We need a self-driving floor sweeper for the catalogue. Schools, workshops and small warehouses want one that picks up litter and grit and draws off the fine dust while their staff do something else. It works indoors on dry hard floors. Figure on 400 a year, priced in the middle of the market: cost matters, but a breakdown in a school costs us more.

It should clean a strip at least 500 mm wide at 0.6 m/s or better, and work an 8-hour shift on one charge at an average draw of 160 W. It has to turn round in a 900 mm aisle. Keep it within 700 mm long, 650 wide, 750 high and 105 kg. Between rooms it meets 12 mm door sills and 7 degree ramps. It should hold 2 kg of sweepings, and fine dust mustn't blow back out. It charges on our existing dock: 29.4 V at up to 25 A, on two spring contacts 266 and 315 mm above the floor, the upper one positive.

People will be around it. It must stop short of a stair edge, cut its drive if it touches anyone, and have an emergency stop on top that survives a 200 N slap. Staff also need to walk it by hand, with the grips at least 800 mm up, and somebody will lean on one grip with 150 N while it's parked. The cleaner must be able to empty it and clear hair off the brushes without tools.

The designer's answer:

## What the shift and the ramp ask

At the mass limit plus sweepings, 107 kg on 7 degrees needs 107 × 9.81 × 0.122 = 128 N. With about 16 N of rolling drag that is 144 N.

The shift needs 8 × 160 = 1,280 Wh. The dock's 29.4 V suits seven lithium-ion cells at 4.2 V. At 25.9 V, 50 Ah would hold 1,295 Wh: 1% to spare when new, and too little once aged. To last the shift at 80% of its capacity, the battery has 1,280 / 0.8 / 25.9 = 62 Ah, or 1,606 Wh. Its case of 175 × 240 × 138 mm has room for 3 × 7 × 5 = 105 cells of 21 × 70 mm, and 7 × 13 = 91 of 4.8 Ah are enough.

A ramp's crest or foot is the worst floor shape. With castors 386 mm apart at the floor, a 7 degree break lifts or drops the middle by 193 × tan 3.5° = 12 mm.

## Turning in the aisle, sweeping past the shell

| Question | Chosen | Weighed against it | Why it loses |
|---|---|---|---|
| Driven axle | In the middle, castors at both ends | 200 mm further back | The side brushes would sweep a 1,100 mm circle instead of 762 |
| Wheel mounting | Drive wheels sprung, castors rigid | All rigid | The drive wheels would hang 12 mm clear at a ramp's foot |
| Wheel drive | Motor in the hub | Gearmotor inboard | The roller pulleys end 3 mm from the frame wall |
| Brushes | Two 272 mm rollers and two side brushes | One 500 mm roller | It can't fit between walls 330 mm apart, and leaves a strip along room walls |
| Roller height | Powered lift | Fixed | A ramp's crest would press the bristles 13 mm instead of 2 |

The side brushes are 220 mm across and stand 365 mm apart, so they span 585 mm. Each overlaps the rollers by 63 mm.

## Keeping the drive wheels pressed down

Each 140 mm wheel slides 15 mm up and down on two 12 mm rods. Two springs of 2.2 N/mm and the wheel's own weight press it down with about 250 N on a level floor. At a ramp's foot this falls to 250 − 12 × 4.4 = 197 N, so the full pull needs a friction of 144 / 394 = 0.37.

| Axis | Needed | Available |
|---|---|---|
| Each wheel | 72 N × 0.07 m = 5.0 N m | 6 rated, 18 peak; 0.70 m/s |
| Lift | about 240 N with guide friction, estimated | 500 N, self-locking |
| Each roller | bristle drag, to be tested | 0.45 N m through a 2:1 belt |
| Each side brush | to be tested | 0.8 N m |
| Handle | 4 kg × 9.81 × 0.33 m = 13 N m, estimated | friction brake of about 15 N m |

Two 6003 bearings carry each wheel. At the face of its clamp the hollow 17 mm axle sees 320 N × 24.5 mm / 452 mm³ = 17 MPa.

## A brush deck that floats

The actuator lowers the deck 45 mm, with 10 mm more for bristle wear. The deck hangs on a link with 15 mm of free travel, so a sill can push it up by its sloped skids when worn brushes make it ride lower.

The deck overhangs its two guide rods by about 122 mm. The bushes are therefore 112 mm long: the deck slides down by its own weight up to a friction of 112 / (2 × 122) = 0.46.

The rollers turn against each other and throw litter back into a drawer-like bin. Air leaves through the bin's roof, a 32 mm tube sliding in a 40 mm one, a dust bag, an H13 filter and the fan. The tubes still overlap by 20 mm at full stroke.

## Hands, slaps and bumps

The handle lies in a channel on top and swings up 115 degrees, which brings the grips to 934 mm. A spring plunger locks it there. Leaning on the middle of a stowed grip puts 15 N m into the 20 mm tube at its weld: 15,000 / 464 mm³ = 32 MPa.

The stop button presses on a bent steel stand instead of the plastic cover alone: 200 N × 33 mm / 139 mm³ = 47 MPa in its leg.

Lidar, a depth camera and low laser sensors look ahead. A safety edge sits behind the front lip. Two drop sensors see the floor 170 mm ahead of the front castor. Stopping 107 kg from 0.7 m/s at rated torque takes 0.49 / (2 × 1.6) = 153 mm, which leaves about 25 ms to react. The controller therefore caps it at 0.6 m/s, where it stops in 113 mm and has about 95 ms. Setting off forward after reversing, it sees only 113 mm ahead of the front castor's wheel until this has swung round, so the cap must stay at 0.3 m/s that long.

Two more drop sensors hang under the rear castor plates. They see the floor 156 mm behind the rear castors' wheels, but only 112 mm until these have swung round. In reverse the cap is therefore 0.3 m/s: it stops in 0.09 / (2 × 1.6) = 28 mm and has about 280 ms.

## Materials for 400 machines

| Pieces | Material | Process | What it asks of the shape |
|---|---|---|---|
| Walls, shelf, plates, brackets, brush deck | Mild steel S235 | Laser, brake, weld, powder coat | Flat blanks, even thickness, threads cut in the sheet |
| Large covers and doors | ABS, 3 mm | Formed over a plug, trimmed, most painted | Open shapes, routed openings |
| Litter bin; dust box, screen housing and trim; lamp lenses | PP; ABS; PC | Injection moulding | Draft and thin, even walls |
| Axle blocks, strut guides | Aluminium 6061-T6 | Milling | Bores reached from few sides |
| Hub axles; roller shafts | C45; stainless 303 | Turning, grinding | Stepped diameters |
| Handle arm; stem | Aluminium 6063-T6; stainless 304 | Sawn box section | Constant section |
| Hooks, hinge, caps | PA12 | Powder printing | No mould for small odd shapes |
| Skirts; seals | Natural rubber; foam | Die cutting | Flat outlines |

Motors, bearings, belts, castors, actuator, fan, battery, sensors, brushes and filter are bought. The hub motors come as bare windings and magnets, and get their own axles and housings.

## Power and moving leads

The stop button opens a contactor that feeds every motor; the logic has its own fused branch. The bin door's switch is in series with the button. The dock contacts stay dead until a relay closes. Wheel leads leave through the hollow axles, the deck's leads hang in loops that allow the whole lift, and the screen's cable runs out through the handle's pivot.

## Building it and getting back in

The welded frame takes the wheel struts and switchgear first, then the brush deck from below, castors, wheels, battery and electronics panel. The top plate closes this lower body. The upper floor follows with computer and suction unit, then the handle and covers. The top plate is screwed from below, so the upper body can lift off the battery as one.

The bin door unlatches and lifts off its pins, and the bin slides out. Through the opening behind it a hand undoes the rollers' knurled screws. A magnetic switch on the left wall, closed by a magnet on the door's hook, cuts every motor while that door is off. Each side brush hangs on one knurled screw, which a hand undoes from below; with the deck raised, the bristles stand 43 mm above the floor. The dust bag sits behind a magnetic door and a lid with two thumb screws.

## Check against the brief

| Target | Verdict |
|---|---|
| 700 × 650 × 750 mm | Met with the handle stowed: 615 × 585 × 663, over the latch, side brushes and stop button |
| 105 kg | Met as drawn: 96.2 kg calculated, to be confirmed once wheel brakes and safety edges are chosen |
| 500 mm strip | 585 mm over the brush tips; pick-up to be tested |
| 0.6 m/s | Met: 0.6, where the controller caps it; the wheels could do 0.70 |
| 900 mm aisle | Met: 762 mm circle, handle stowed |
| 8 hours at 160 W | Met by calculation: 1,606 / 160 = 10 hours new, 8 once aged to 80%. The draw itself is to be tested; I estimate 136 W on hard floors, without the wheel brakes' coils. With every motor but the lift's at its rating, about 535 W with the electronics, it runs 3 hours new and 2.4 once aged |
| 7 degree ramp | Torque met; grip on dusty ramps to be tested; missed for standing there without power |
| 12 mm sill | To be tested, at speed only |
| 2 kg of sweepings | Met for grit of about 1.5 kg per litre: 1.6 × 1.5 = 2.4 kg; missed for light litter |
| Dust kept in | To be tested |
| Dock | Met: contacts at 266 and 315 mm, the upper one positive; the 25 A pass a 30 A fuse and a 50 A relay |
| Stair edge | To be tested, forward and in reverse |
| Drive cut on touch | Missed for tall obstacles, at the sides and at the back |
| 200 N on the stop, 150 N on a grip | Met with the handle stowed: 47 and 32 MPa, or 106 beside the stand's hole and 46 in the tube with the load at the button's far edge and the grip's end, where the steels yield at 235 and about 210; leaning on a raised grip to be tested |
| Grips at 800 mm | Height met: 934; missed for the lock that holds them there |
| Walking it by hand | To be tested with the power on; without it the shorted windings drag, and a way to open them is to be worked out |
| No tools for cleaning | Met for bin and bag; reach to the knurled screws of the rollers and side brushes to be tested |
| Middle price | Not costed; eight moulds at this volume are the doubtful item |
| Few breakdowns | Not shown: the life of rollers, belts, lift and hub motors is to be worked out and tested |

The weak spots are my trade-offs:

- **Touch:** the upper nose stands 11 mm ahead of the lip, and the safety edge covers only the middle 260 mm. A wall or a standing person must be caught by the other sensors. Safety edges must go round both bodies, nose included, without holding the tail off the dock's contacts. Their depth or the speed near people must change too: from 0.6 m/s it stops in 113 mm, and the strip has under 12 mm to yield.
- **Bin:** it holds 2.5 litres to the rim but about 1.6 to the sill that the rollers throw over. Below 1.2 kg per litre it fills before 2 kg. Will 2 kg of grit do for the buyer? A larger bin has no room here.
- **Sills:** the 50 mm rear castors need about 360 N to climb 12 mm, and the tyres grip with some 250 N. It must roll over, not start against the sill. Nor can the drive wheels start there: they need a friction of tan 34° = 0.68, against about 0.5. Halted at a sill, the controller backs it off for a run; whether the gap between its wheels is long enough is to be tested.
- **Ramps:** the wheels have no holding brake. Without power, shorted windings only slow a roll back. Each needs a spring-applied brake of more than 128 × 0.07 / 2 = 4.5 N m, with a hand release. The hubs are full, so it must act on the tyre, at a place to be worked out.
- **Handle lock:** the plunger works only 14 mm from the pivot, so a 100 N push on the raised grips loads it with 2.7 kN. It must act further out, at a radius to be worked out, and a lifting spring must relieve the friction brake, which has only 2 N m to spare.

The wider safety edges, the wheel brakes, the way to open the motor windings and both handle changes aren't in the model below yet. I hold back its release for them, the trial of the run at sills and the buyer's answer on the bin.

design.py (build123d, millimetres) builds the pieces and their assembly, and ends with product, the parts list, where each made piece names the folder of its shop programs. Part 1 of 5:

FILE: design.py
"""X is forward, y left, z up, from the floor under the middle of the drive axle."""

import functools
import math

from build123d import *


SIDES = (-1, 1)  # right, left
CLEAR = {3: 3.4, 4: 4.5, 5: 5.5, 6: 6.6, 8: 9}  # clearance holes, ISO 273 medium
PITCH = {3: 0.5, 4: 0.7, 5: 0.8, 6: 1, 8: 1.25, 12: 1, 16: 1.5}  # metric coarse, M12 x 1 for the sensor and M16 x 1.5 for the plunger
FAR = 700  # reaches through the whole machine

# Lower body
SKIN = 3  # wall of the formed covers
BODY_L, BODY_W, BODY_R = 572, 490, 230  # half round in front, two corners of BODY_R behind
HALF_L, HALF_W = BODY_L / 2, BODY_W / 2
CORNER_X, CORNER_Y = HALF_L - BODY_R, HALF_W - BODY_R
BODY_TOP, REAR_HEM, FRONT_HEM = 386, 75, 94
SEAM_X, SEAM_GAP = HALF_L - HALF_W, 2
ARCH_R, ARCH_Z, ARCH_SWEEP = 78, 78, 75
POD = ((45, 40), (45, 243), (180, 240), (264, 176), (280, 40))  # plan of the bulge over a side brush
POD_R, POD_TOP, POD_FALL, EDGE_R = 20, 240, 0.5, 7
LIP_X, LIP_R, LIP_Z, LIP_RISE, LIP_ARC = 20, 291, 112, 60, 72  # bumper lip between the bulges
SHELL_SCREW_X, SHELL_SCREW_Z = 50, (180, 240, 300, 360)
LAMP_L, LAMP_H, LAMP_Z, LAMP_ANGLE = 163, 44, 322, 43
PAD_L, PAD_H, PAD_T, PAD_R, PAD_X, PAD_Z = 100, 58, 10, 13, -11, 295
DISC_D, DISC_Z = 106, 238
EYE_W, EYE_H, EYE_Z = 64, 24, 132  # low front sensor
CORNER_SENSOR, CORNER_SENSOR_T, CORNER_SENSOR_Z, CORNER_SENSOR_AT = (64, 70), 8, 137, 0.58
BIN_DOOR_W, BIN_DOOR_TOP, BIN_DOOR_R, BIN_DOOR_GAP = 344, 243, 80, 3
TAIL_W, TAIL_SCREW_ANGLE, TAIL_SCREWS = 72, 8, ((0, 262), (0, 372))  # contact block between the side shells
CONTACT_W, CONTACT_H, CONTACT_T, CONTACT_Z = 56, 28, 4, (266, 315)
LID_Z, LID_TOP, LID_SLOPE = 387, 396, 62

# Upper body
UPPER_Z, UPPER_TOP, STEP_Z, STEP_X, UPPER_DRAFT = 453, 630, 584, 40, 1.3
UPPER_TAIL, UPPER_R, UPPER_EDGE = -280, 204, 6
NOSE_X, NOSE_TIP, NOSE_LEAN, CREASE_Z, CHIN_X, CHIN_IN, CHIN_SIDE = 45, 322, 27, 466, 85, 21, 4
BAG_DOOR_W, BAG_DOOR_TOP, BAG_DOOR_R, BAG_DOOR_GAP = 216, 600, 12, 2
SLOT_W, SLOT_REAR = 100, -255
POCKET_X, POCKET_W, POCKET_Z, POCKET_R = 202, 276, 488, 30
DECK_T, DECK_IN, DECK_BEND = 3, 7, 10
DECK_Z = UPPER_TOP + DECK_T
STOP_AT, KEY_AT, PANEL_HOLE = (-106, -194), (-27, -196), 22.3  # IEC 60947-5-1 D22 holes
GLUE, DRAFT = 0.1, 1  # bond line, and draft of the mouldings
LATCH_Z, LATCH_HOLE, CAM_L = 207, 19, 38
DOOR_PIN_D, BAG_PIN_L, BIN_PIN_L = 8, 60, 12
SHOULDER = {8: (6, 11, 13, 5.5), 10: (8, 13, 16, 7)}  # ISO 7379 shoulder screws: thread, its length, head, its height
HOOK_H, HOOK_REACH, HOOK_SLANT = 18, 14, 25  # the bin door hangs on two slanted hooks and lifts off
BIN_DOOR_PIN, BAG_DOOR_PIN, CATCH_Y, CATCH_X = (-212, 100), (-260, 90), -92, -257
DOOR_SWITCH_AT, DOOR_SWITCH_SIZE = (-190, 120), (26, 14, 8)  # on the left wall, over the hook that carries its magnet
CAMERA_AT, CAMERA_L, CAMERA_W = (281, 0), 104, 22
STAND_X, STAND_W, STAND_T, STAND_HOLE = (-33, 26), 52, 4, 36  # steel under the stop button
FOOT_X, FOOT_Y, FOOT_L, FOOT_H, FOOT_PEG = (-45, 25), 229, 24, 33, 6  # the shell's rim stands on the floor plate

# Handle
HINGE_X, HINGE_Z, HANDLE_SWING = -203, 608, 115
ARM_W, ARM_H, ARM_WALL, ARM_R, ARM_TAIL, ARM_END = 76, 36, 4, 8, 18, 135
ARM_SEAM_X, ARM_SEAM, ARM_PLUG_AT, ARM_PLUG_D = -161, (1, 0.5), (-199, 24), 12
STEM_W, STEM_H, STEM_WALL, STEM_R, STEM_START, STEM_SCREW_X = 67, 27, 4, 6, 40, (98, 122)
HEAD_X, HEAD_W, HEAD_Z, HEAD_R, HEAD_DEEP, HEAD_WALL, HEAD_PLATE = 210, 262, (495, 650), (23, 8), (56, 30), 2.5, 4
HEAD_SCREWS = ((-122, 530), (122, 530), (-122, 612), (122, 612))
VIEW_W, VIEW_H, DISPLAY_W, DISPLAY_H, DISPLAY_T = 217, 136, 226, 144, 6  # 10.1 inch panel
BAR_D, BAR_WALL, BAR_R, BAR_Y, BAR_Z, BAR_X, BAR_END, BAR_IN = 20, 2, 26, 95, 632, 168, 232, 15
GRIP_D, GRIP_WALL, GRIP_L = 24, 1.95, 92
PIVOT_D, PIVOT_BORE, PIVOT_PIN_Y, CAM_D, CAM_Y, CAM_T = 16, 8, -20, 34, -82, 12
LOCK_D, LOCK_STROKE, LOCK_THREAD, LOCK_L, LOCK_TAIL, LOCK_LUG_T, RELEASE_H, RELEASE_T = 8, 6, 16, 40, (10, 12), 12, 14, 4  # index plunger of the raised handle
LOCK_Y = CAM_Y + CAM_T / 2
BRAKE_L, BRAKE_Z, BRAKE_T, BRAKE_SLIT, BRAKE_PINCH_X, BRAKE_ANCHOR = 41, (-17, 12), 14, 3, 14.5, (-14, -11)
CHANNEL_T, CHANNEL_REAR, CHANNEL_TAB, STOP_BAR_D, STOP_BAR_UP = 3, -264, 26, 14, 24

# Wheels and castors
WHEEL_D, WHEEL_W, WHEEL_Y, RIM_D, RIM_BORE = 140, 47, 190, 124, 108
AXLE_Z = WHEEL_D / 2
AXLE_D, AXLE_BORE, AXLE_FLAT, STATOR_SEAT, WAVE_GAP = 17, 8.5, 7, 22, 0.7
HUB_BEARING, HUB_BEARING_Z, HUB_BOSS, HUB_SEAL = (17, 35, 10), (5, 32), 44, 28  # 6003
STATOR_D, STATOR_Z, STATOR_TEETH, MAGNETS, COVER_T, COVER_PCD = 97, (13, 34), 27, 30, 4, 116
BLOCK_L, BLOCK_Z, BLOCK_T = 68, (-20, 16), 24
TRAVEL, STRUT_X, STRUT_Y, STRUT_D, STRUT_SPIGOT = 15, 24, 180.5, 12, 10  # each drive wheel slides up and down by TRAVEL on two rods
GUIDE_L, GUIDE_Z, GUIDE_T, GUIDE_SCREWS, STRUT_BUSH, YOKE_T = 70, (162, 249), 20, ((-9, 180), (9, 180), (-9, 243), (9, 243)), (14, 15), 4
COIL_WIRE, COIL_D, COIL_TURNS, COIL_FREE = 2, 17, 22, 126  # 2.2 N/mm: two springs and its own weight press a wheel down with 250 N, 185 to 320 over the travel
WIPER_Y, WIPER_Z, WIPER_T, WIPER_W, WIPER_PITCH = 230, 142, 2, 26, 16
CASTOR_D, CASTOR_W, CASTOR_H, CASTOR_TRAIL, CASTOR_HOLES, REAR_CASTOR = 50, 18, 69, 22, 36, (-162, 142)
FRONT_X, FRONT_D, FRONT_W, FRONT_H, FRONT_TRAIL, FRONT_HOLES = 230, 75, 25, 100, 28, 56  # the front castor

WALL_Y, WALL_T, WALL_X, WALL_TOP, WALL_FLANGE_X, WALL_FLANGE_Y = 165, 6, (-205, 140), 387, (-135, 100), 214
SHELF_Z, SHELF_T, SHELF_FRONT, SHELF_NOSE_Y, HANGER_L, HANGER_Y = 236, 6, 245, 74, 74, 64
CROSS_X, CROSS_Z, CROSS_TONGUE, CROSS_HOLES = (101, 156), 143, 25, (26, 30)  # holes round the guide rods and the actuator
TAIL_X, TAIL_T, TAIL_Z, HAT_X = -201, 4, (168, 366), -276
BRACKET_X, BRACKET_Z, BRACKET_T, BRACKET_Y = 54, (162, 372), 4, HALF_W - SKIN - 0.35
PLATE_T, PLATE_SCREWS = 6, ((-85, -195), (-85, 195), (85, -195), (85, 195))
POSTS, POST_D, POST_FOOT = ((-116, -198), (-116, 198), (56, -198), (56, 198)), 24, 36
FLOOR_Z = UPPER_Z + SKIN
FLOOR_TOP = FLOOR_Z + PLATE_T
BRIDGE_X, BRIDGE_L, BRIDGE_Y, BRIDGE_FOOT, BRIDGE_T = (-134, 10), 100, 84, 26, 3
PANEL_X, PANEL_T, PANEL_Z, PANEL_SCREWS, WAY_Y = 40, 4, (240, 380), ((68, 260), (68, 360)), 143
BUMPER_R, BUMPER_ARC, BUMPER_REAR, EDGE_H, EDGE_GRIP = LIP_R - 15, 56, 243, 13, 5  # steel behind the lip, with the safety edge on its rim

# Brush deck, drawn raised
LIFT, PRESS = 45, 2  # how far new brushes are lowered, and how far their bristles then bend on the floor
WEAR, FLOAT, LINK_D = 10, 15, 10  # the controller goes lower by up to WEAR when the rollers run light; a sill lifts the deck off its link by up to FLOAT
STROKE = LIFT + WEAR
BRUSH_D, BRUSH_AT, BRUSH_HUB_D, BRUSH_HUB_Z, BRUSH_TUFTS = 220, (200, 182.5), 120, (79, 91), 72
ROLLER_D, ROLLER_L, ROLLER_X, ROLLER_CORE, ROLLER_SCREW_Y, ROLLER_SCREW_R = 88, 272, 45, 44, 60, 21
ROLLER_Z = LIFT - PRESS + ROLLER_D / 2
CHEEK_Y, CHEEK_T, CHEEK_X, CHEEK_LOW, SKID_X, SKID = 139, 4, 98, 27, 87, (26, 8)  # the skid is shallow, so that a sill doesn't cock the deck on its rods
HOOD_T, HOOD_X, HOOD_TOP, HOOD_HEM, HOOD_SLANT, MOUTH_W, MOUTH_Z = 2, 94, 161, 63, 40, 164, (78, 150)  # a hand reaches the rollers through the mouth
VANE_L, VANE_H, VANE_ANGLE = 86, 26, 38
SKIRT_T, SKIRT_H, SKIRT_Z, SKIRT_Y, STRIP_T, STRIP_H = 2, (28, 16), 68, 115, 3, 10  # the rear skirt wipes the floor, the front one lets litter in
SIDE_SKIRT_L, SIDE_SKIRT_T, SIDE_SKIRT_LOW, SIDE_SKIRT_SCREWS = 184, 3, 40, ((-84, -18), (0, -18), (84, -18))
SHAFT_D, ROLLER_BEARING, ROLLER_BEARING_Y, SHAFT_END_D = 15, (12, 28, 8), 133, 10  # 6001
HOUSING_D, HOUSING_FLANGE, HOUSING_T, HOUSING_PCD = 34, 54, 3, 44
BELT_PITCH, BELT_W, BELT_CENTRES, PULLEY_TEETH, PULLEY_Y, PULLEY_W = 5, 9, 108, (15, 30), 150, 12  # HTD 330-5M
MOTOR_D, MOTOR_L, MOTOR_PCD, MOTOR_PILOT, MOTOR_SHAFT = 57, 85, 44, 22, 8
GEARMOTOR_D, GEARMOTOR_L, GEARMOTOR_PCD, GEARMOTOR_PILOT, GEARMOTOR_SHAFT = 42, 92, 35, 25, 8
BEAM_Z, BEAM_T, LIFT_X, LIFT_ROD_Y, GUSSET_L, GUSSET_Y = 100, 5, 122, 110, 46, 80
ROD_D, ROD_L, ROD_FOOT_D, ROD_FOOT_L = 16, 167 + STROKE, 20, 51
BUSH_D, BUSH_FLANGE, BUSH_T, BUSH_ENDS, BUSH_PCD = 28, 50, 6, (83, 23), 40  # long, so that the overhanging deck slides down by its own weight
BIN_L, BIN_W, BIN_FLOOR, BIN_SILL, BIN_WALL, BIN_RIM, BIN_DRAFT = 166, 186, 60, 120, 2.5, 9, 1  # 2.5 litres to the rim
RAIL_W, RAIL_H, RAIL_T, RAIL_SLOPE, RAIL_FLARE, GASKET_T, GASKET_SQUEEZE = 12, 9, 2, 2, (13, 25), 8, 2.5  # the rails rise, and lift the bin into its gasket as it goes home

DUCT_X, DUCT_D, DUCT_WALL, DUCT_Z, RISER_D, RISER_WALL, RISER_TOP = -170, 40, 2, (225, 474), 32, 1.5, 245 + STROKE
BOX_X, BOX_W, BOX_H, BOX_WALL, BOX_LID_T, BOX_SEAL_T, BOX_DRAFT = (-244, -40), 160, 118, 4, 4, 3, 0.7
SEAL_GAP, LID_TAB, LID_TAB_Y = 2, (20, 3), 50  # the 3 mm foam seals are squeezed into this gap
FILTER_W, FILTER_H, FILTER_T = 120, 80, 25
FAN_D, FAN_L, FAN_EYE, FAN_PCD, FAN_SEAL_T = 92, 74, 36, 124, 3
FAN_Z = FLOOR_TOP + BOX_H / 2
TRUNK_AT = (62, 135)

BATTERY_X, BATTERY_W, BATTERY_H, STRAP_W, STRAP_T = (-137, 38), 240, 138, 40, 2
ISOLATOR_AT, FUSE_AT, LOGIC_FUSE_AT, CONTACTOR_AT = (-75, 200), (-130, 300), (62, 200), (-65, 320)
CHARGE_FUSE_AT, CHARGE_RELAY_AT, CHARGE_PASSES = (130, 300), (65, 320), ((30, 276), (30, 351))
DROP_AT, DROP_SIZE, DROP_AIM = (256, 92), (22, 20, 14), 50  # drop sensors look this far forward of plumb, at the floor 170 ahead of the front castor
REAR_DROP_AT = (-218, 130)  # these look back
DRIVE_AT, DRIVE_SIZE = (-72, 312), (112, 100, 33)
BOARD_T, STANDOFF = 1.6, (10, 12)
CONTROL_AT, CONTROL_SIZE, CONTROL_FUSE = (68, 312), (140, 110), (-42, 28)
CONTROL_SOCKETS = {
    "motor rail": (-58, 28), "drive bus": (-58, -38), "logic": (-41, -38), "front roller": (-22, -38), "rear roller": (-2, -38), "left brush": (17, -38), "right brush": (-42, -20), "low sensor": (-42, 0),
    "right sensor": (-22, 22), "left sensor": (0, 38), "lift": (-40, 38), "upper tier": (14, 2), "fan": (45, 22), "lamps": (52, 0), "contactor": (52, -14),
    "charge": (35, 3), "right drop": (13, 48), "left drop": (26, 48), "safety edge": (41, 48), "rear drops": (52, -42), "door switch": (52, -28),
}  # fmt: skip
CONVERTER_AT, CONVERTER_SIZE = (-20, -160), (90, 56)
CONVERTER_SOCKETS = {"trunk": (32, -4), "computer": (26, 19), "stop": (-27, -20), "key": (-36, -6), "mode": (-35, 10)}
LAMP_BOARD, LAMP_BOARD_R, LAMP_SOCKET = (100, 20), 215, 33
COMPUTER_AT, COMPUTER_SIZE = (138, 0), (100, 130, 44)
RADIO_AT, RADIO_SIZE = (-30, 160), (76, 56, 22)
LIDAR_X, LIDAR_D, LIDAR_H, LIDAR_HOLES = 210, 56, 44, 52


# ---------------------------------------------------------------- features that many pieces share

CUT, KEEP = Mode.SUBTRACT, Mode.INTERSECT


def tan(degrees):
    return math.tan(math.radians(degrees))


def polar(r, degrees, centre=(0, 0)):
    return centre[0] + r * math.cos(math.radians(degrees)), centre[1] + r * math.sin(math.radians(degrees))


def ring_of(r, count, start=0, centre=(0, 0)):
    return [polar(r, start + 360 * k / count, centre) for k in range(count)]


def grid(xs, ys):
    return [(x, y) for x in xs for y in ys]


def both(value, middle=0):
    return middle - value, middle + value


def corners(length, width, centre=(0, 0)):
    return grid(both(length / 2, centre[0]), both(width / 2, centre[1]))


def at_x(x):
    """Sketches here read (y, z) and grow toward +x."""
    return Plane.YZ.offset(x)


def at_y(y):
    """Sketches here read (x, z) and grow toward -y."""
    return Plane.XZ.offset(-y)


def at_z(z):
    return Plane.XY.offset(z)


def outline(plane, points):
    """A polygon; a third number rounds that corner."""
    area = sum(a[0] * b[1] - b[0] * a[1] for a, b in zip(points, [*points[1:], points[0]]))
    with BuildSketch(plane) as sketch:
        Polygon(*[p[:2] for p in points[:: 1 if area > 0 else -1]], align=None)
        for p in points:
            if len(p) > 2 and p[2] > 0:
                fillet(sketch.vertices().sort_by_distance((p[0], p[1], 0))[0], p[2])
    return sketch.sketch


def slab(plane, length, width, height, at=((0, 0),), r=0, mode=Mode.ADD, draft=0):
    """Rectangles about the given middles, extruded from the plane."""
    with BuildSketch(plane) as sketch:
        with Locations(*at):
            if 2 * r >= min(length, width):
                SlotOverall(max(length, width), min(length, width), rotation=90 * (width > length))
            elif r:
                RectangleRounded(length, width, r)
            else:
                Rectangle(length, width)
    extrude(sketch.sketch, amount=height, dir=plane.z_dir, taper=draft, mode=mode)


def block(xs, ys, zs, r=0, mode=Mode.ADD):
    """A box between limits, its upright edges rounded by r."""
    slab(at_z(zs[0]), abs(xs[1] - xs[0]), abs(ys[1] - ys[0]), zs[1] - zs[0], [(sum(xs) / 2, sum(ys) / 2)], r, mode)


def boss(plane, d, height, at=((0, 0),), mode=Mode.ADD):
    with BuildSketch(plane) as sketch:
        with Locations(*at):
            Circle(d / 2)
    extrude(sketch.sketch, amount=height, dir=plane.z_dir, mode=mode)


def cone(plane, ends, height, at=((0, 0),), mode=Mode.ADD):
    """A moulded boss, from one diameter to the other."""
    with Locations(*[plane.location * Pos(spot) for spot in at]):
        Cone(ends[0] / 2, ends[1] / 2, height, align=(Align.CENTER, Align.CENTER, Align.MIN), mode=mode)


def holes(plane, d, depth, at=((0, 0),)):
    boss(plane, d, depth, at, CUT)


def turned(profile, mode=Mode.ADD):
    """Revolves (radius, z) corners about z."""
    revolve(outline(Plane.XZ, profile), Axis.Z, mode=mode)


def folded(plane, line, thickness, radius, length, mode=Mode.ADD):
    """Sheet along a middle line with corners, bent to the inside radius, and extruded to its length."""
    points = [Vector(*p) for p in line]
    ways = [(b - a).normalized() for a, b in zip(points, points[1:])]
    left, right = [], []
    for p, before, after in zip(points, [ways[0], *ways], [*ways, ways[-1]]):
        across = Vector(-before.Y - after.Y, before.X + after.X) * (thickness / 2 / (1 + before.dot(after)))
        turn = before.cross(after).Z
        radii = (0, 0) if abs(turn) < 1e-9 else (radius, radius + thickness)[:: 1 if turn > 0 else -1]
        left.append(((p + across).X, (p + across).Y, radii[0]))
        right.append(((p - across).X, (p - across).Y, radii[1]))
    extrude(outline(plane, right + left[::-1]), amount=length, dir=plane.z_dir, mode=mode)


def facing(origin, degrees):
    """An upright plane whose normal points to that bearing; its sketches read (across, up)."""
    return Plane(origin, x_dir=(*polar(1, degrees + 90), 0), z_dir=(*polar(1, degrees), 0))


# ---------------------------------------------------------------- the skin: outer bodies, or with an inset the room in them


def lower_plan(z, inset):
    """Outline of the lower body."""
    r, half = BODY_R - inset, HALF_W - inset
    with BuildSketch(at_z(z)) as sketch:
        with BuildLine():
            Line((-CORNER_X - r, CORNER_Y), (-CORNER_X - r, -CORNER_Y))
            CenterArc((-CORNER_X, -CORNER_Y), r, 180, 90)
            Line((-CORNER_X, -half), (SEAM_X, -half))
            CenterArc((SEAM_X, 0), half, -90, 180)
            Line((SEAM_X, half), (-CORNER_X, half))
            CenterArc((-CORNER_X, CORNER_Y), r, 90, 90)
        make_face()
    return sketch.sketch


@functools.cache
def drum(inset, z0=REAR_HEM, z1=BODY_TOP):
    with BuildPart() as body:
        extrude(lower_plan(z0, inset), amount=z1 - z0, dir=(0, 0, 1))
    return body.part


@functools.cache
def pod(inset, z0):
    with BuildSketch() as plan:
        add(outline(Plane.XY, [(*p, POD_R) for p in POD]))
        if inset:
            offset(amount=-inset)
    apex = POD_TOP + POD_FALL * HALF_W - inset * math.hypot(1, POD_FALL)
    with BuildPart() as body:
        extrude(plan.sketch.moved(Pos(0, 0, z0)), amount=apex - z0, dir=(0, 0, 1))
        with Locations((SEAM_X, 0, z0)):
            Cone((apex - z0) / POD_FALL, 0, apex - z0, rotation=(0, 0, -90), align=(Align.CENTER, Align.CENTER, Align.MIN), mode=KEEP)
        fillet(body.faces().filter_by(GeomType.CONE)[0].edges(), EDGE_R - inset)
    return body.part


@functools.cache
def prow(inset, z0=FRONT_HEM, z1=BODY_TOP):
    """The round front of the lower body, with its two bulges and the bumper lip."""
    r, knee = LIP_R - inset, LIP_Z - inset * tan((90 - LIP_RISE) / 2)
    section = Plane((LIP_X, 0, 0), x_dir=(*polar(1, -LIP_ARC / 2), 0), z_dir=(*polar(1, -LIP_ARC / 2 - 90), 0))
    with BuildPart() as body:
        with Locations((SEAM_X, 0, (z0 + z1) / 2)):
            Cylinder(HALF_W - inset, z1 - z0, rotation=(0, 0, 180))
        add(pod(inset, z0))
        add(mirror(pod(inset, z0), Plane.XZ, mode=Mode.PRIVATE))
        lip = outline(section, [(r - 50, z0), (r, z0), (r, knee, 2 * EDGE_R - inset), (r - 50, knee + 50 * tan(LIP_RISE))])
        revolve(lip, Axis((LIP_X, 0, 0), (0, 0, 1)), LIP_ARC)
    return body.part


def upper_plan(z, inset):
    """Outline of the upper body at a height: a blunt tail, straight sides and an elliptic nose."""
    lean = (z - UPPER_Z) * tan(UPPER_DRAFT) + inset
    x, y, r = UPPER_TAIL + UPPER_R, HALF_W - UPPER_R, UPPER_R - lean
    reach = NOSE_TIP - NOSE_X - (z - CREASE_Z) * tan(NOSE_LEAN) - inset * math.hypot(1, tan(NOSE_LEAN))
    with BuildSketch(at_z(z)) as sketch:
        with BuildLine():
            Line((x - r, y), (x - r, -y))
            CenterArc((x, -y), r, 180, 90)
            Line((x, -y - r), (NOSE_X, -y - r))
            Bezier((NOSE_X, -y - r), (NOSE_X + reach, -y - r), (NOSE_X + reach, 0), weights=[1, math.sqrt(0.5), 1])
            Bezier((NOSE_X + reach, 0), (NOSE_X + reach, y + r), (NOSE_X, y + r), weights=[1, math.sqrt(0.5), 1])
            Line((NOSE_X, y + r), (x, y + r))
            CenterArc((x, y), r, 90, 90)
        make_face()
    return sketch.sketch


def step_line(rise):
    """Side view of the top: high at the tail, down a slope of 45 degrees to the step."""
    x = STEP_X + rise * tan(22.5)
    return [(-FAR, UPPER_TOP + rise), (x, UPPER_TOP + rise), (x + UPPER_TOP - STEP_Z, STEP_Z + rise), (FAR, STEP_Z + rise)]


@functools.cache
def tower(inset, z0=UPPER_Z):
    """The upper body, its top edge left sharp."""
    with BuildPart() as body:
        loft([upper_plan(z0, inset), upper_plan(UPPER_TOP + 10, inset)], ruled=True)
    return body.part


@functools.cache
def crown(inset, z0=UPPER_Z):
    a, b, c, d = step_line(-inset)
    with BuildPart() as body:
        add(tower(inset, z0))
        top = outline(Plane.XZ, [a, (*b, DECK_BEND - inset), (*c, DECK_BEND + DECK_T + inset), d, (FAR, FAR), (-FAR, FAR)])
        extrude(top, amount=FAR, both=True, mode=CUT)
        upper = [f for f in body.faces() if f.bounding_box().min.Z > STEP_Z - 2 * SKIN]
        rim = [e for f in upper for e in f.edges() if sum(e in g.edges() for g in upper) == 1]
        fillet(rim, UPPER_EDGE - inset)
    return body.part


@functools.cache
def cap(inset, z0=LID_Z):
    """The black lid of the lower body: a chamfer all round and a flat top."""
    top, slant = LID_TOP - inset, inset * math.hypot(1, tan(LID_SLOPE))
    with BuildPart() as body:
        loft([lower_plan(z, (z - LID_Z) * tan(LID_SLOPE) + slant) for z in (z0, top)], ruled=True)
        fillet(body.faces().sort_by(Axis.Z)[-1].edges(), EDGE_R - inset)
    return body.part


@functools.cache
def jaw(inset, z1=CREASE_Z):
    """The chin under the nose: it flares from the upper body's floor to the crease."""
    half = HALF_W - (CREASE_Z - UPPER_Z) * tan(UPPER_DRAFT)
    with BuildPart() as body:
        for z in (UPPER_Z + inset, z1):
            sizes = [full - flare * (CREASE_Z - z) / (CREASE_Z - UPPER_Z) - inset * math.hypot(1, flare / (CREASE_Z - UPPER_Z)) for full, flare in ((NOSE_TIP - NOSE_X, CHIN_IN), (half, CHIN_SIDE))]
            with BuildSketch(at_z(z)):
                with Locations((NOSE_X, 0)):
                    Ellipse(*sizes, rotation=180)
        loft(ruled=True)
        fillet(body.faces().sort_by(Axis.Z)[0].edges(), UPPER_EDGE - inset)
    return body.part


# Openings, each as the face that the router follows


def arch_opening():
    """The wheel arch; behind the wheel it sweeps down into the hem."""
    sweep_z = REAR_HEM + ARCH_SWEEP
    sweep_x = -math.sqrt((ARCH_R + ARCH_SWEEP) ** 2 - (sweep_z - ARCH_Z) ** 2)
    meet = polar(ARCH_R, math.degrees(math.atan2(sweep_z - ARCH_Z, sweep_x)), (0, ARCH_Z))
    with BuildSketch() as sketch:
        with BuildLine():
            RadiusArc((sweep_x, REAR_HEM), meet, -ARCH_SWEEP)
            ThreePointArc(meet, (0, ARCH_Z + ARCH_R), (ARCH_R, ARCH_Z))
            Polyline((ARCH_R, ARCH_Z), (ARCH_R, REAR_HEM - 20), (sweep_x, REAR_HEM - 20), (sweep_x, REAR_HEM))
        make_face()
    return sketch.sketch


def door_opening(width, bottom, top, r, gap=0):
    half, top = width / 2 - gap, top - gap
    return outline(Plane.XY, [(-half, bottom - 20), (half, bottom - 20), (half, top, r - gap), (-half, top, r - gap)])


def bin_door_opening(gap=0):
    return door_opening(BIN_DOOR_W, REAR_HEM, BIN_DOOR_TOP, BIN_DOOR_R, gap)


def bag_door_opening(gap=0):
    return door_opening(BAG_DOOR_W, UPPER_Z, BAG_DOOR_TOP, BAG_DOOR_R, gap)


def pocket_opening(gap=0):
    half, floor = POCKET_W / 2 - gap, POCKET_Z + gap
    return outline(Plane.XY, [(-half, floor, POCKET_R - gap), (half, floor, POCKET_R - gap), (half, UPPER_TOP), (-half, UPPER_TOP)])


def slot_opening():
    """Plan of the handle's channel and of the screen's pocket."""
    side = [(SLOT_REAR, SLOT_W / 2, 6), (POCKET_X, SLOT_W / 2), (POCKET_X, POCKET_W / 2, 5), (POCKET_X + 30, POCKET_W / 2)]
    return outline(Plane.XY, side + [(p[0], -p[1], *p[2:]) for p in side[::-1]])


def through(face, plane, depth=FAR, mode=CUT, draft=0):
    extrude(plane * face, amount=depth, dir=plane.z_dir, taper=draft, mode=mode)


def lamp_plane(side):
    return facing((-CORNER_X, side * CORNER_Y, LAMP_Z), side * (90 + LAMP_ANGLE))


def tail_plane(side, bearing=TAIL_SCREW_ANGLE):
    """On the outside of a rear corner, so many degrees round from the tail."""
    return facing((*polar(BODY_R, 180 - side * bearing, (-CORNER_X, side * CORNER_Y)), 0), 180 - side * bearing)


def corner_plane(side):
    """On the slanted face of a bulge, at the middle of its sensor."""
    (x0, y0), (x1, y1) = POD[2:4]
    origin = (x0 + (x1 - x0) * CORNER_SENSOR_AT, side * (y0 + (y1 - y0) * CORNER_SENSOR_AT), CORNER_SENSOR_Z)
    return facing(origin, side * math.degrees(math.atan2(x1 - x0, y0 - y1)))


SIDE_SCREWS = grid((-SHELL_SCREW_X, 0), SHELL_SCREW_Z[:2])
FRONT_SCREWS = grid((SHELL_SCREW_X,), SHELL_SCREW_Z)
PAD_SCREWS = grid(both(22, PAD_X), (PAD_Z,))
CORNER_SCREWS, CORNER_HOLE = grid(both(24), (22,)), 24


@functools.cache
def make_side_shell(side):
    with BuildPart() as shell:
        add(drum(0))
        add(drum(SKIN), mode=CUT)
        block((-FAR, SEAM_X - SEAM_GAP / 2), (side * TAIL_W / 2, side * FAR), (0, FAR), mode=KEEP)
        through(arch_opening(), at_y(FAR / 2))
        through(bin_door_opening(), at_x(-FAR))
        slab(lamp_plane(side), LAMP_L, LAMP_H, FAR, r=LAMP_H / 2, mode=CUT)
        holes(at_y(FAR / 2), CLEAR[4], FAR, SIDE_SCREWS)
        holes(at_y(FAR / 2), CLEAR[3], FAR, PAD_SCREWS)
        holes(tail_plane(side).offset(-10), CLEAR[3], 20, TAIL_SCREWS)
    return shell.part


@functools.cache
def make_front_shell():
    with BuildPart() as shell:
        add(prow(0))
        add(prow(SKIN), mode=CUT)
        block((-FAR, SEAM_X + SEAM_GAP / 2), both(FAR), (0, FAR), mode=CUT)
        through(arch_opening(), at_y(FAR / 2))
        holes(at_y(FAR / 2), CLEAR[4], FAR, FRONT_SCREWS)
        holes(at_x(0), DISC_D, FAR, [(0, DISC_Z)])
        slab(at_x(0), EYE_W, EYE_H, FAR, [(0, EYE_Z)], r=6, mode=CUT)
        for side in SIDES:
            holes(corner_plane(side).offset(-10), CORNER_HOLE, 20)
            holes(corner_plane(side).offset(-10), CLEAR[3], 20, CORNER_SCREWS)
    return shell.part


@functools.cache
def make_upper_shell():
    with BuildPart() as shell:
        add(crown(0))
        add(crown(SKIN, UPPER_Z - 10), mode=CUT)
        block((CHIN_X, FAR), both(FAR), (0, CREASE_Z), mode=CUT)
        through(slot_opening(), at_z(STEP_Z - 20))
        through(pocket_opening(), at_x(POCKET_X + 6))
        through(bag_door_opening(), at_x(-FAR))
        holes(at_z(STEP_Z), PANEL_HOLE, FAR, [STOP_AT, KEY_AT])
    return shell.part


@functools.cache
def make_bin_door():
    with BuildPart() as door:
        add(drum(0))
        add(drum(SKIN), mode=CUT)
        through(bin_door_opening(BIN_DOOR_GAP), at_x(-FAR), mode=KEEP)
        holes(at_x(-FAR), LATCH_HOLE, FAR, [(0, LATCH_Z)])
    return door.part


@functools.cache
def make_bag_door():
    with BuildPart() as door:
        add(tower(0))
        add(tower(SKIN, UPPER_Z - 10), mode=CUT)
        through(bag_door_opening(BAG_DOOR_GAP), at_x(-FAR), mode=KEEP)
    return door.part


LIDAR_SCREWS = corners(LIDAR_HOLES, LIDAR_HOLES, (LIDAR_X, 0))
PASSES = [((DUCT_X, 0), DUCT_D + 1), (TRUNK_AT, DUCT_D + 1), ((LIDAR_X, 0), 26)]  # through the waist
CHIN_SCREWS = ((110, -180), (110, 180), (235, -90), (235, 90))


@functools.cache
def make_waist_lid():
    with BuildPart() as lid:
        add(cap(0))
        add(cap(SKIN, LID_Z - 2), mode=CUT)
        holes(at_z(LID_Z), POST_D + 1, 20, POSTS)
        holes(at_z(LID_Z), CLEAR[4], 20, LIDAR_SCREWS)
        for spot, d in PASSES:
            holes(at_z(LID_Z), d, 20, [spot])
    return lid.part


@functools.cache
def make_chin():
    with BuildPart() as chin:
        add(jaw(0))
        add(jaw(SKIN, CREASE_Z + 2), mode=CUT)
        block((CHIN_X + 0.5, FAR), both(FAR), (0, CREASE_Z - 2 * GLUE), mode=KEEP)
        with BuildSketch(at_z(UPPER_Z)):  # breaks the feather edge
            with Locations((NOSE_X, 0)):
                Ellipse(NOSE_TIP - NOSE_X - 0.6, HALF_W - 0.7, rotation=180)
        extrude(amount=CREASE_Z - UPPER_Z, mode=KEEP)
        holes(at_z(UPPER_Z), CLEAR[4], 10, CHIN_SCREWS)
    return chin.part


@functools.cache
def make_top_deck():
    half, tail, front = HALF_W - 4 - DECK_IN, UPPER_TAIL + 4 + DECK_IN, POCKET_X + SKIN
    r, foot = UPPER_R - 4 - DECK_IN, STEP_X + UPPER_TOP - STEP_Z + DECK_IN
    with BuildSketch() as plan:
        with BuildLine():
            Line((tail, 0), (tail, half - r))
            RadiusArc((tail, half - r), (tail + r, half), r)
            Line((tail + r, half), (foot, half))
            ThreePointArc((foot, half), (158, 201), (front, 152))
            Line((front, 152), (front, 0))
            mirror(about=Plane.XZ)
        make_face()
    with BuildPart() as deck:
        folded(at_y(FAR / 2), step_line(DECK_T / 2), DECK_T, DECK_BEND, FAR)
        through(plan.sketch, at_z(0), mode=KEEP)
        through(slot_opening(), at_z(0))
        holes(at_z(STEP_Z), PANEL_HOLE, FAR, [STOP_AT, KEY_AT])
    return deck.part


LINER_SCREWS = grid(both(25), (STEP_Z - 14,))
CAMERA_SCREWS = grid((CAMERA_AT[0] - 4,), both(CAMERA_L / 2 + 8))


POCKET_TOP = STEP_Z - GLUE


def pocket_tub(inset):
    """Open toward the front and the top; its three walls lean out."""
    floor, lean = POCKET_Z + inset, (POCKET_TOP - POCKET_Z - inset) * tan(DRAFT)
    half, back = POCKET_W / 2 - inset, POCKET_X + inset - (POCKET_TOP - LINER_SCREWS[0][1]) * tan(DRAFT) * (inset > GLUE)
    with BuildPart() as tub:
        through(outline(Plane.XY, [(lean - half, floor, POCKET_R - inset), (half - lean, floor, POCKET_R - inset), (half, POCKET_TOP), (-half, POCKET_TOP)]), at_x(0), mode=Mode.ADD)
        split(bisect_by=Plane((back, 0, POCKET_TOP), z_dir=(1, 0, tan(DRAFT))))
    return tub.part


def pocket_moulding():
    with BuildPart() as liner:
        add(pocket_tub(GLUE))
        add(pocket_tub(SKIN), mode=CUT)
        add(tower(0), mode=KEEP)
        slab(at_z(STEP_Z - SKIN - GLUE), 9, 9, SKIN, grid((POCKET_X,), both(POCKET_W / 2)), mode=CUT)  # clears the routed corners of the shell
        cone(at_z(POCKET_Z - 6), (6, 6.4), 7, CAMERA_SCREWS)
        holes(at_z(POCKET_Z - 6), 2.3, 7.5, CAMERA_SCREWS)
        slab(at_z(POCKET_Z), CAMERA_W + 0.6, CAMERA_L + 0.6, 2 * SKIN, [CAMERA_AT], r=6, mode=CUT)
    return liner.part


@functools.cache
def make_screen_pocket():
    with BuildPart() as liner:
        add(pocket_moulding())
        holes(at_x(POCKET_X), CLEAR[3], 2 * SKIN, LINER_SCREWS)
    return liner.part


CHANNEL_Z = STEP_Z + CHANNEL_T
END_SCREWS = grid((SLOT_REAR + 6,), both(30))


@functools.cache
def make_channel_end():
    half = SLOT_W / 2 - 4
    with BuildPart() as end:
        block((CHANNEL_REAR - 4, SLOT_REAR), both(half), (CHANNEL_Z, UPPER_TOP - SKIN - GLUE))
        block((SLOT_REAR, SLOT_REAR + 12), both(half), (CHANNEL_Z, CHANNEL_Z + SKIN))
        slab(at_x(CHANNEL_REAR - 4), 2 * half - 6, 33, 10, [(0, CHANNEL_Z + 20)], r=2, mode=CUT)
        holes(at_z(CHANNEL_Z), CLEAR[3], SKIN, END_SCREWS)
    return end.part


def pad_body(inset):
    with BuildPart() as body:
        slab(Plane.XY, PAD_L - 2 * inset, PAD_H - 2 * inset, PAD_T - inset, r=PAD_R - inset, draft=2)
        fillet(body.faces().sort_by(Axis.Z)[-1].edges(), 4 - inset)
    return body.part


@functools.cache
def make_side_pad():
    bosses = grid(both(PAD_SCREWS[1][0] - PAD_X), (0,))
    with BuildPart() as pad:
        add(pad_body(0))
        add(pad_body(2.5), mode=CUT)
        cone(Plane.XY, (6, 6.4), PAD_T - 2, bosses)
        holes(Plane.XY, 2.3, PAD_T - 2, bosses)
    return pad.part


LAMP_SCREWS = grid(both(LAMP_BOARD[0] / 2 - 6), (0,))


def curved(r, length, height, draft=0):
    """An oval or round patch that looks along +x and ends on a cylinder about z."""
    start = round(math.sqrt(r**2 - (length / 2) ** 2)) - 8
    with BuildPart() as patch:
        if length == height:
            cone(at_x(start), (length, length - 60 * tan(draft)), 30) if draft else boss(at_x(start), length, 30)
        else:
            slab(at_x(start), length, height, 30, r=height, draft=draft)
        Cylinder(r, FAR, mode=KEEP)
    return patch.part


LENS_ROOM = (BODY_R - 2, LAMP_L - 5, LAMP_H - 5, 1)
DISC_ROOM = (HALF_W - 2.5, DISC_D - 13, DISC_D - 13, 1)


@functools.cache
def make_lamp_lens():
    """About the axis of its corner, looking along +x."""
    with BuildPart() as lens:
        add(curved(BODY_R - SKIN - GLUE, LAMP_L + 12, LAMP_H + 12))
        add(curved(BODY_R, LAMP_L - 0.2, LAMP_H - 0.2, 1))
        Cylinder(BODY_R - SKIN - 2, FAR, mode=CUT)
        add(curved(*LENS_ROOM), mode=CUT)
        cone(at_x(LAMP_BOARD_R), (5.6, 6), 9.5, LAMP_SCREWS)  # posts for the lamp board
        holes(at_x(LAMP_BOARD_R), 2.3, 8.6, LAMP_SCREWS)
    return lens.part


SPEAKER_X, SPEAKER_D = HALF_W - 13, 50


@functools.cache
def make_front_disc():
    """About the axis of the round front, looking along +x."""
    with BuildPart() as disc:
        add(curved(HALF_W - SKIN - GLUE, DISC_D + 14, DISC_D + 14))
        add(curved(HALF_W, DISC_D - 7, DISC_D - 7, 1))
        Cylinder(HALF_W - SKIN - 2.5, FAR, mode=CUT)
        add(curved(*DISC_ROOM), mode=CUT)
        with BuildPart():  # seat of the speaker
            cone(at_x(SPEAKER_X), (SPEAKER_D - 1, SPEAKER_D - 0.6), 11)
            cone(at_x(SPEAKER_X), (SPEAKER_D - 4.2, SPEAKER_D - 4.6), 11, mode=CUT)
        holes(at_x(SPEAKER_X), 3, 20, [(0, 0), *ring_of(6, 6)])
    return disc.part


EYE_X, EYE_SIZE = 272, (44, 14, 14)


@functools.cache
def make_eye_bezel():
    with BuildPart() as bezel:
        for grow, inset in ((12, SKIN + GLUE), (-0.6, 0)):
            with BuildPart():
                slab(at_x(EYE_X), EYE_W + grow, EYE_H + grow, 60, [(0, EYE_Z)], r=6 + grow / 2)
                add(prow(inset), mode=KEEP)
        slab(at_x(EYE_X), EYE_SIZE[0] + 2 * GLUE, EYE_SIZE[1] + 2 * GLUE, EYE_SIZE[2], [(0, EYE_Z)], mode=CUT)
        slab(at_x(EYE_X), EYE_SIZE[0] - 6, EYE_SIZE[1] - 3, 60, [(0, EYE_Z)], r=3, mode=CUT)
    return bezel.part


BLOCK_SCREW_Z, CONTACT_STUD, CONTACT_SCREW_Y, LUG_REACH = (338, 352), 5, 19, 11
CONTACT_X, TAIL_INNER = -HALF_L + 1, -HALF_L + SKIN + GLUE


def tail_moulding():
    """A panel between the side shells, with a flange behind each of them."""
    low, half, inner = BIN_DOOR_TOP + 1, TAIL_W / 2 - 0.5, SKIN + GLUE
    pads = [(tail_plane(side).origin.Y - side * 0.8, z) for side in SIDES for _, z in TAIL_SCREWS]
    with BuildPart() as tail:
        block((-FAR, 0), both(half), (low, BODY_TOP))
        add(drum(0), mode=KEEP)
        add(drum(inner), mode=CUT)
        with BuildPart():
            slab(at_x(-FAR), 23, BODY_TOP - low - 8, FAR, grid(both(half + 9), ((low + BODY_TOP) / 2,)))
            ramps = [(-FAR, -20), (TAIL_INNER + 1.6, -20), (TAIL_INNER + 3, -9), (TAIL_INNER + 3, 9), (TAIL_INNER + 1.6, 20), (-FAR, 20)]
            through(outline(Plane.XY, ramps), at_z(BIN_DOOR_TOP - 12), low + 14.5 - BIN_DOOR_TOP, Mode.ADD)  # keeper of the latch, with a lead-in either side
            add(drum(inner), mode=KEEP)
            add(drum(inner + 3), mode=CUT)
        cone(at_x(TAIL_INNER + 3), (6.6, 6.2), 5, pads)
        cone(at_x(TAIL_INNER - 1), (8.6, 8.2), HAT_X - TAIL_INNER + 1, grid((0,), BLOCK_SCREW_Z))
        slab(at_x(-FAR), CONTACT_W + 0.6, CONTACT_H + 0.6, FAR + CONTACT_X, grid((0,), CONTACT_Z), r=4.3, mode=CUT)
        holes(at_x(-FAR), CLEAR[4], FAR, grid(both(CONTACT_SCREW_Y), CONTACT_Z))
        holes(at_x(-FAR), 16, FAR, grid((0,), CONTACT_Z))  # the stud's nut bears on the copper, so no plastic is clamped in the joint
        holes(at_x(-FAR), CLEAR[4], FAR, grid((0,), BLOCK_SCREW_Z))
    return tail.part


@functools.cache
def make_contact_block():
    with BuildPart() as tail:
        add(tail_moulding())
        for side in SIDES:
            holes(tail_plane(side).offset(-20), 2.3, 20, TAIL_SCREWS)
    return tail.part


@functools.cache
def make_charge_contact():
    with BuildPart() as contact:
        slab(Plane.XY, CONTACT_W, CONTACT_H, CONTACT_T, r=4)
        holes(Plane.XY, 4, CONTACT_T, grid(both(CONTACT_SCREW_Y), (0,)))
        with Locations((0, 0, CONTACT_T)):  # the terminal stud
            CounterSinkHole(CLEAR[CONTACT_STUD] / 2, 1.12 * CONTACT_STUD, counter_sink_angle=90)
    return contact.part


@functools.cache
def make_door_hook(side):
    """Bonded to the bin door. Its slot slants down over the pin, so the door comes off only when it is unlatched and can rise.."""
    x, z = BIN_DOOR_PIN
    edge, low, high = WALL_Y - 0.2, z - HOOK_H / 2, z + HOOK_H + 4
    face, bore = at_y(edge) * Pos(x, z) * Rot(0, 0, -HOOK_SLANT), DOOR_PIN_D + 0.4
    with BuildPart() as hook:
        block((-FAR, 0), (edge - 45, edge), (low, high))
        add(drum(SKIN + 4, 0, FAR), mode=CUT)
        slab(Plane(face), 34 + HOOK_REACH, HOOK_H, BIN_PIN_L - 0.4, [((HOOK_REACH - 34) / 2, 0)], r=2)
        add(drum(SKIN + GLUE, 0, FAR), mode=KEEP)
        slab(Plane(face), 2 * HOOK_REACH + bore, bore, BIN_PIN_L, [(HOOK_REACH, 0)], r=bore, mode=CUT)
        with BuildSketch(Plane(face)):  # lead-in
            with Locations((HOOK_REACH, 0)):
                RegularPolygon(bore / 2 + 2, 4)
        extrude(amount=BIN_PIN_L, mode=CUT)
        if side < 0:
            mirror(about=Plane.XZ, mode=Mode.REPLACE)
    return hook.part


@functools.cache
def make_shell_foot():
    """Bonded inside the upper shell's rim."""
    low, high = (HALF_W - SKIN - GLUE - FOOT_Y - (FLOOR_TOP + z - UPPER_Z) * tan(UPPER_DRAFT) for z in (0, FOOT_H))
    with BuildPart() as foot:
        through(outline(Plane.XY, [(-FOOT_PEG, 0), (low, 0), (high, FOOT_H), (high - 3, FOOT_H), (-FOOT_PEG, 5)]), at_x(-FOOT_L / 2), FOOT_L, Mode.ADD)
        boss(at_z(-3), FOOT_PEG, 3)
        cone(at_z(-PLATE_T), (FOOT_PEG - 3, FOOT_PEG), PLATE_T - 3)
    return foot.part


SLEEVE_Z, SLEEVE_L = FLOOR_TOP + 0.2, BAG_PIN_L - 0.4


@functools.cache
def make_bag_door_hinge():
    """A sleeve on the door's pin, with a foot that is bonded to the door.."""
    room, middle = tower(SKIN + GLUE), facing((*BAG_DOOR_PIN, SLEEVE_Z + SLEEVE_L / 2), 170)
    with BuildPart() as hinge:
        slab(middle.offset(-1), 44, SLEEVE_L, 30, [(18, 0)])
        add(room.moved(Pos(*polar(-4, 170))), mode=CUT)
        slab(middle, 8, SLEEVE_L, 12)
        boss(at_z(SLEEVE_Z), DOOR_PIN_D + 6, SLEEVE_L, [BAG_DOOR_PIN])
        add(room, mode=KEEP)
        holes(at_z(SLEEVE_Z), DOOR_PIN_D + 0.3, SLEEVE_L, [BAG_DOOR_PIN])
    return hinge.part


CATCH_Z, MAGNET = FLOOR_TOP + 18, (10, 3)


@functools.cache
def make_magnet_holder():
    with BuildPart() as holder:
        slab(at_x(UPPER_TAIL), 24, 18, CATCH_X - UPPER_TAIL, [(CATCH_Y, CATCH_Z)], r=3)
        add(tower(SKIN + GLUE), mode=KEEP)
        holes(at_x(CATCH_X - MAGNET[1]), MAGNET[0] + GLUE, MAGNET[1], [(CATCH_Y, CATCH_Z)])
    return holder.part


# ---------------------------------------------------------------- frame

WALL_OUT, WALL_BEND = WALL_Y + WALL_T, 8
BLOCK_TOP, YOKE_Z, STRUT_NOTCH = AXLE_Z + BLOCK_Z[1], GUIDE_Z[1] + TRAVEL, GUIDE_L + 2
STRAP_X = sum(BATTERY_X) / 2
STRAP_SCREWS = grid((STRAP_X,), both(BATTERY_W / 2 + 19))
LIFT_RODS = grid((LIFT_X,), both(LIFT_ROD_Y))
BUSH_SCREWS = [p for rod in LIFT_RODS for p in ring_of(BUSH_PCD / 2, 3, 0, rod)]
ACTUATOR_SCREWS = corners(44, 56, (LIFT_X, 0))
CASTOR_SCREWS = corners(CASTOR_HOLES, CASTOR_HOLES)
FRONT_CASTOR_SCREWS = corners(FRONT_HOLES, FRONT_HOLES, (FRONT_X, 0))
WIPER_SCREWS = grid(both(WIPER_PITCH / 2), (WIPER_Y,))
DOOR_SWITCH_SCREWS = grid(both(9, DOOR_SWITCH_AT[0]), DOOR_SWITCH_AT[1:])
WHEEL_PASS, DECK_PASS, BRUSH_PASS, PASS_D = (60, -34), (82, 47), (165, 85), 22
SHELF_PASSES = [WHEEL_PASS, *grid(BRUSH_PASS[:1], both(BRUSH_PASS[1]))]


@functools.cache
def make_wall(side):
    rear, front = WALL_X
    lug, bump, hem, top = BLOCK_L / 2, BLOCK_TOP + TRAVEL, BEAM_Z + 5, WALL_TOP - 3.5 * WALL_T  # the axle block stops under the lug
    face = at_y(max(side * WALL_Y, side * WALL_OUT))
    pin_x, pin_z = BIN_DOOR_PIN
    ear = [(rear, pin_z + 20, 10), (pin_x - 7, pin_z + 7, 6), (pin_x - 7, pin_z - 7, 6), (rear + 6, pin_z - 7, 3)]
    edge = [*ear, (rear + 6, CASTOR_H - 5, 4), (-120, CASTOR_H - 5, 4), (-105, hem, 10), (-lug - 15, hem, 10), (-lug, bump, 5), (lug, bump, 5), (lug + 15, hem, 10), (front, hem, 10), (front, top, 10), (rear, top, 10)]
    middle = side * (WALL_Y + WALL_T / 2)
    with BuildPart() as wall:
        extrude(outline(face, edge), amount=WALL_T, dir=face.z_dir)
        folded(at_x(WALL_FLANGE_X[0]), [(middle, top), (middle, WALL_TOP - WALL_T / 2), (side * WALL_FLANGE_Y, WALL_TOP - WALL_T / 2)], WALL_T, WALL_BEND, WALL_FLANGE_X[1] - WALL_FLANGE_X[0])
        slab(face, 70, 90, WALL_T, [(-130, 305)], r=15, mode=CUT)
        slab(face, 44, 50, WALL_T, [(-side * (ROLLER_X + 17), ROLLER_Z + BELT_CENTRES)], r=10, mode=CUT)  # to check the belt
        slab(face, 16, LAMP_BOARD[1] + 16, WALL_T, [(rear, LAMP_Z)], r=4, mode=CUT)  # clears the lamp board
        holes(face, 6, WALL_T, [BIN_DOOR_PIN])
        if side > 0:
            holes(face, 3, WALL_T, DOOR_SWITCH_SCREWS)
        holes(face, CLEAR[6], WALL_T, GUIDE_SCREWS)
        holes(face, CLEAR[4], WALL_T, PANEL_SCREWS)
        holes(at_z(WALL_TOP - WALL_T), CLEAR[6], WALL_T, POSTS)
        holes(at_z(WALL_TOP - WALL_T), CLEAR[5], WALL_T, PLATE_SCREWS)
    return wall.part

@functools.cache
def make_shelf():
    rear, low = BATTERY_X[0], SHELF_Z - SHELF_T
    side = [(rear + 12, WALL_Y), (WALL_X[1] - 5, WALL_Y), (SHELF_FRONT, SHELF_NOSE_Y, 10)]
    with BuildPart() as shelf:
        extrude(outline(at_z(low), side + [(p[0], -p[1], *p[2:]) for p in side[::-1]]), amount=SHELF_T, dir=(0, 0, 1))
        for y in (-30, 110):  # stops for the battery, either side of the duct
            folded(at_y(y), [(rear + 12, low + SHELF_T / 2), (rear - 1.5 * SHELF_T, low + SHELF_T / 2), (rear - 1.5 * SHELF_T, SHELF_Z + 28)], SHELF_T, SHELF_T, 80)
        holes(at_z(low), BUSH_D + 0.3, SHELF_T, LIFT_RODS)
        holes(at_z(low), 28, SHELF_T, [(LIFT_X, 0)])
        holes(at_z(low), PASS_D, SHELF_T, SHELF_PASSES)
        slab(at_z(low), 16, 60, SHELF_T, [DECK_PASS], r=8, mode=CUT)
        holes(at_z(low), 4, SHELF_T, BUSH_SCREWS)
        holes(at_z(low), 5, SHELF_T, ACTUATOR_SCREWS + STRAP_SCREWS)
    return shelf.part


ISOLATOR_SCREWS = corners(36, 36, ISOLATOR_AT)
FUSE_SCREWS = grid((FUSE_AT[0],), both(18, FUSE_AT[1]))
LOGIC_FUSE_SCREWS = grid(both(10, LOGIC_FUSE_AT[0]), (LOGIC_FUSE_AT[1],))
CONTACTOR_SCREWS = grid(both(16, CONTACTOR_AT[0]), (CONTACTOR_AT[1],))
CHARGE_SCREWS = grid((CHARGE_FUSE_AT[0],), both(18, CHARGE_FUSE_AT[1])) + grid(both(16, CHARGE_RELAY_AT[0]), (CHARGE_RELAY_AT[1],))
SWITCHGEAR_SCREWS = ISOLATOR_SCREWS + FUSE_SCREWS + LOGIC_FUSE_SCREWS + CONTACTOR_SCREWS + CHARGE_SCREWS


@functools.cache
def make_tail_plate():
    with BuildPart() as plate:
        face = at_x(TAIL_X)
        slab(face, 2 * WALL_Y, TAIL_Z[1] - TAIL_Z[0], TAIL_T, [(0, sum(TAIL_Z) / 2)])
        holes(face, 16, TAIL_T, CHARGE_PASSES)
        holes(face, 14, TAIL_T, [ISOLATOR_AT])
        holes(face, CLEAR[4], TAIL_T, SWITCHGEAR_SCREWS)
    return plate.part


@functools.cache
def make_tail_bracket():
    web, half = HAT_X + TAIL_T / 2, 45
    with BuildPart() as bracket:
        folded(at_z(BLOCK_SCREW_Z[0] - 8), [(TAIL_X, -half), (web, -half), (web, half), (TAIL_X, half)], TAIL_T, TAIL_T, BLOCK_SCREW_Z[1] - BLOCK_SCREW_Z[0] + 16)
        holes(at_x(HAT_X), 4, TAIL_T, grid((0,), BLOCK_SCREW_Z))
    return bracket.part


@functools.cache
def make_castor_plate():
    x, y = REAR_CASTOR
    with BuildPart() as plate:
        edge = [(x + 36, y - 28, 6), (x + 36, WALL_Y), (WALL_X[0] + 8, WALL_Y), (WALL_X[0], WALL_Y - 6), (WALL_X[0], y + 2, 3), (REAR_DROP_AT[0] - 13, y + 2, 5), (REAR_DROP_AT[0] - 13, y - 28, 5)]  # its tongue carries a drop sensor
        extrude(outline(at_z(-WALL_T / 2), edge), amount=WALL_T, dir=(0, 0, 1))
        holes(at_z(-WALL_T), 4, 2 * WALL_T, [(x + u, y + v) for u, v in CASTOR_SCREWS])
        holes(at_z(-WALL_T), CLEAR[3], 2 * WALL_T, [(REAR_DROP_AT[0] + u, REAR_DROP_AT[1] + v) for u, v in DROP_SCREWS])
        slab(at_z(-WALL_T), 5, 12, 2 * WALL_T, [(REAR_DROP_AT[0] + 7, REAR_DROP_AT[1])], r=3, mode=CUT)  # the sensor's leads come up here
    return plate.part


@functools.cache
def make_shell_bracket():
    """The left one; turned half round it is the right one."""
    web, low, high = BRACKET_Y - BRACKET_T / 2, BRACKET_Z[0] + BRACKET_T / 2, BRACKET_Z[1] - BRACKET_T / 2
    with BuildPart() as bracket:
        folded(at_x(-BRACKET_X), [(WALL_OUT, low), (web, low), (web, high), (WALL_OUT, high)], BRACKET_T, BRACKET_T, 2 * BRACKET_X)
        holes(at_y(HALF_W), 4, 10, grid(both(SHELL_SCREW_X), SHELL_SCREW_Z) + grid((0,), SHELL_SCREW_Z[:2]))
        slab(at_y(HALF_W), 80, 70, 10, [(0, PAD_Z)], r=10, mode=CUT)  # clears the screws of the side pad
        block(both(STRUT_NOTCH / 2), (WALL_Y, HALF_W), (0, BRACKET_Z[0] + 2.5 * BRACKET_T), mode=CUT)  # the wheel's strut goes up through here
    return bracket.part


@functools.cache
def make_top_plate():
    """Screwed to the walls from below, so that the whole upper body lifts off the battery as one."""
    with BuildPart() as plate:
        extrude(lower_plan(WALL_TOP, 24), amount=PLATE_T, dir=(0, 0, 1))
        holes(at_z(WALL_TOP), 6, PLATE_T, POSTS)
        holes(at_z(WALL_TOP), 5, PLATE_T, PLATE_SCREWS)
        holes(at_z(WALL_TOP), 4, PLATE_T, LIDAR_SCREWS)
        holes(at_z(WALL_TOP), DUCT_D - 2 * DUCT_WALL, PLATE_T, [TRUNK_AT])
        holes(at_z(WALL_TOP), DUCT_D + 1, PLATE_T, [(DUCT_X, 0)])
        holes(at_z(WALL_TOP), PASS_D, PLATE_T, [(LIDAR_X, 0)])
    return plate.part


POST_Z = WALL_TOP + PLATE_T
POST_PROFILE = [(POST_D / 2 - 0.5, 0), (POST_D / 2, 0.5), (POST_D / 2, SKIN + 0.2), (POST_FOOT / 2, SKIN + 0.2), (POST_FOOT / 2, SKIN + 3), (POST_D / 2, SKIN + 6), (POST_D / 2, FLOOR_Z - POST_Z - 0.5), (POST_D / 2 - 0.5, FLOOR_Z - POST_Z)]


def sleeve(outside, bore):
    """A turned piece from its outer profile and its bore, both with z rising."""
    with BuildPart() as piece:
        turned(outside + bore[::-1])
    return piece.part


def plain_bore(d, outside):
    return [(d / 2, outside[0][1]), (d / 2, outside[-1][1])]


@functools.cache
def make_post():
    return sleeve(POST_PROFILE, plain_bore(CLEAR[6], POST_PROFILE))


def tube(d, wall, length):
    with BuildPart() as piece:
        boss(Plane.XY, d, length)
        holes(Plane.XY, d - 2 * wall, length)
    return piece.part


@functools.cache
def make_cable_trunk():
    return tube(DUCT_D, DUCT_WALL, FLOOR_Z - POST_Z)


BRIDGE_SCREWS = corners(BRIDGE_L - 30, 2 * BRIDGE_Y + BRIDGE_FOOT + 6)
BOX_SCREWS = grid((BOX_X[0] + 30, BOX_X[1] - 15), both(BOX_W / 2 + 8))
LID_X = BOX_X[0] - SEAL_GAP - BOX_LID_T
COMPUTER_SCREWS = corners(COMPUTER_SIZE[0] - 18, COMPUTER_SIZE[1] + 12, COMPUTER_AT)
RADIO_SCREWS = grid(both(RADIO_SIZE[0] / 2 + 6, RADIO_AT[0]), (RADIO_AT[1],))
CONVERTER_HOLES = corners(CONVERTER_SIZE[0] - 9, CONVERTER_SIZE[1] - 9)
CONTROL_HOLES = grid((-CONTROL_SIZE[0] / 2 + 5, 0, CONTROL_SIZE[0] / 2 - 5), both(CONTROL_SIZE[1] / 2 - 5))
STANDOFF_HOLE = 4.2
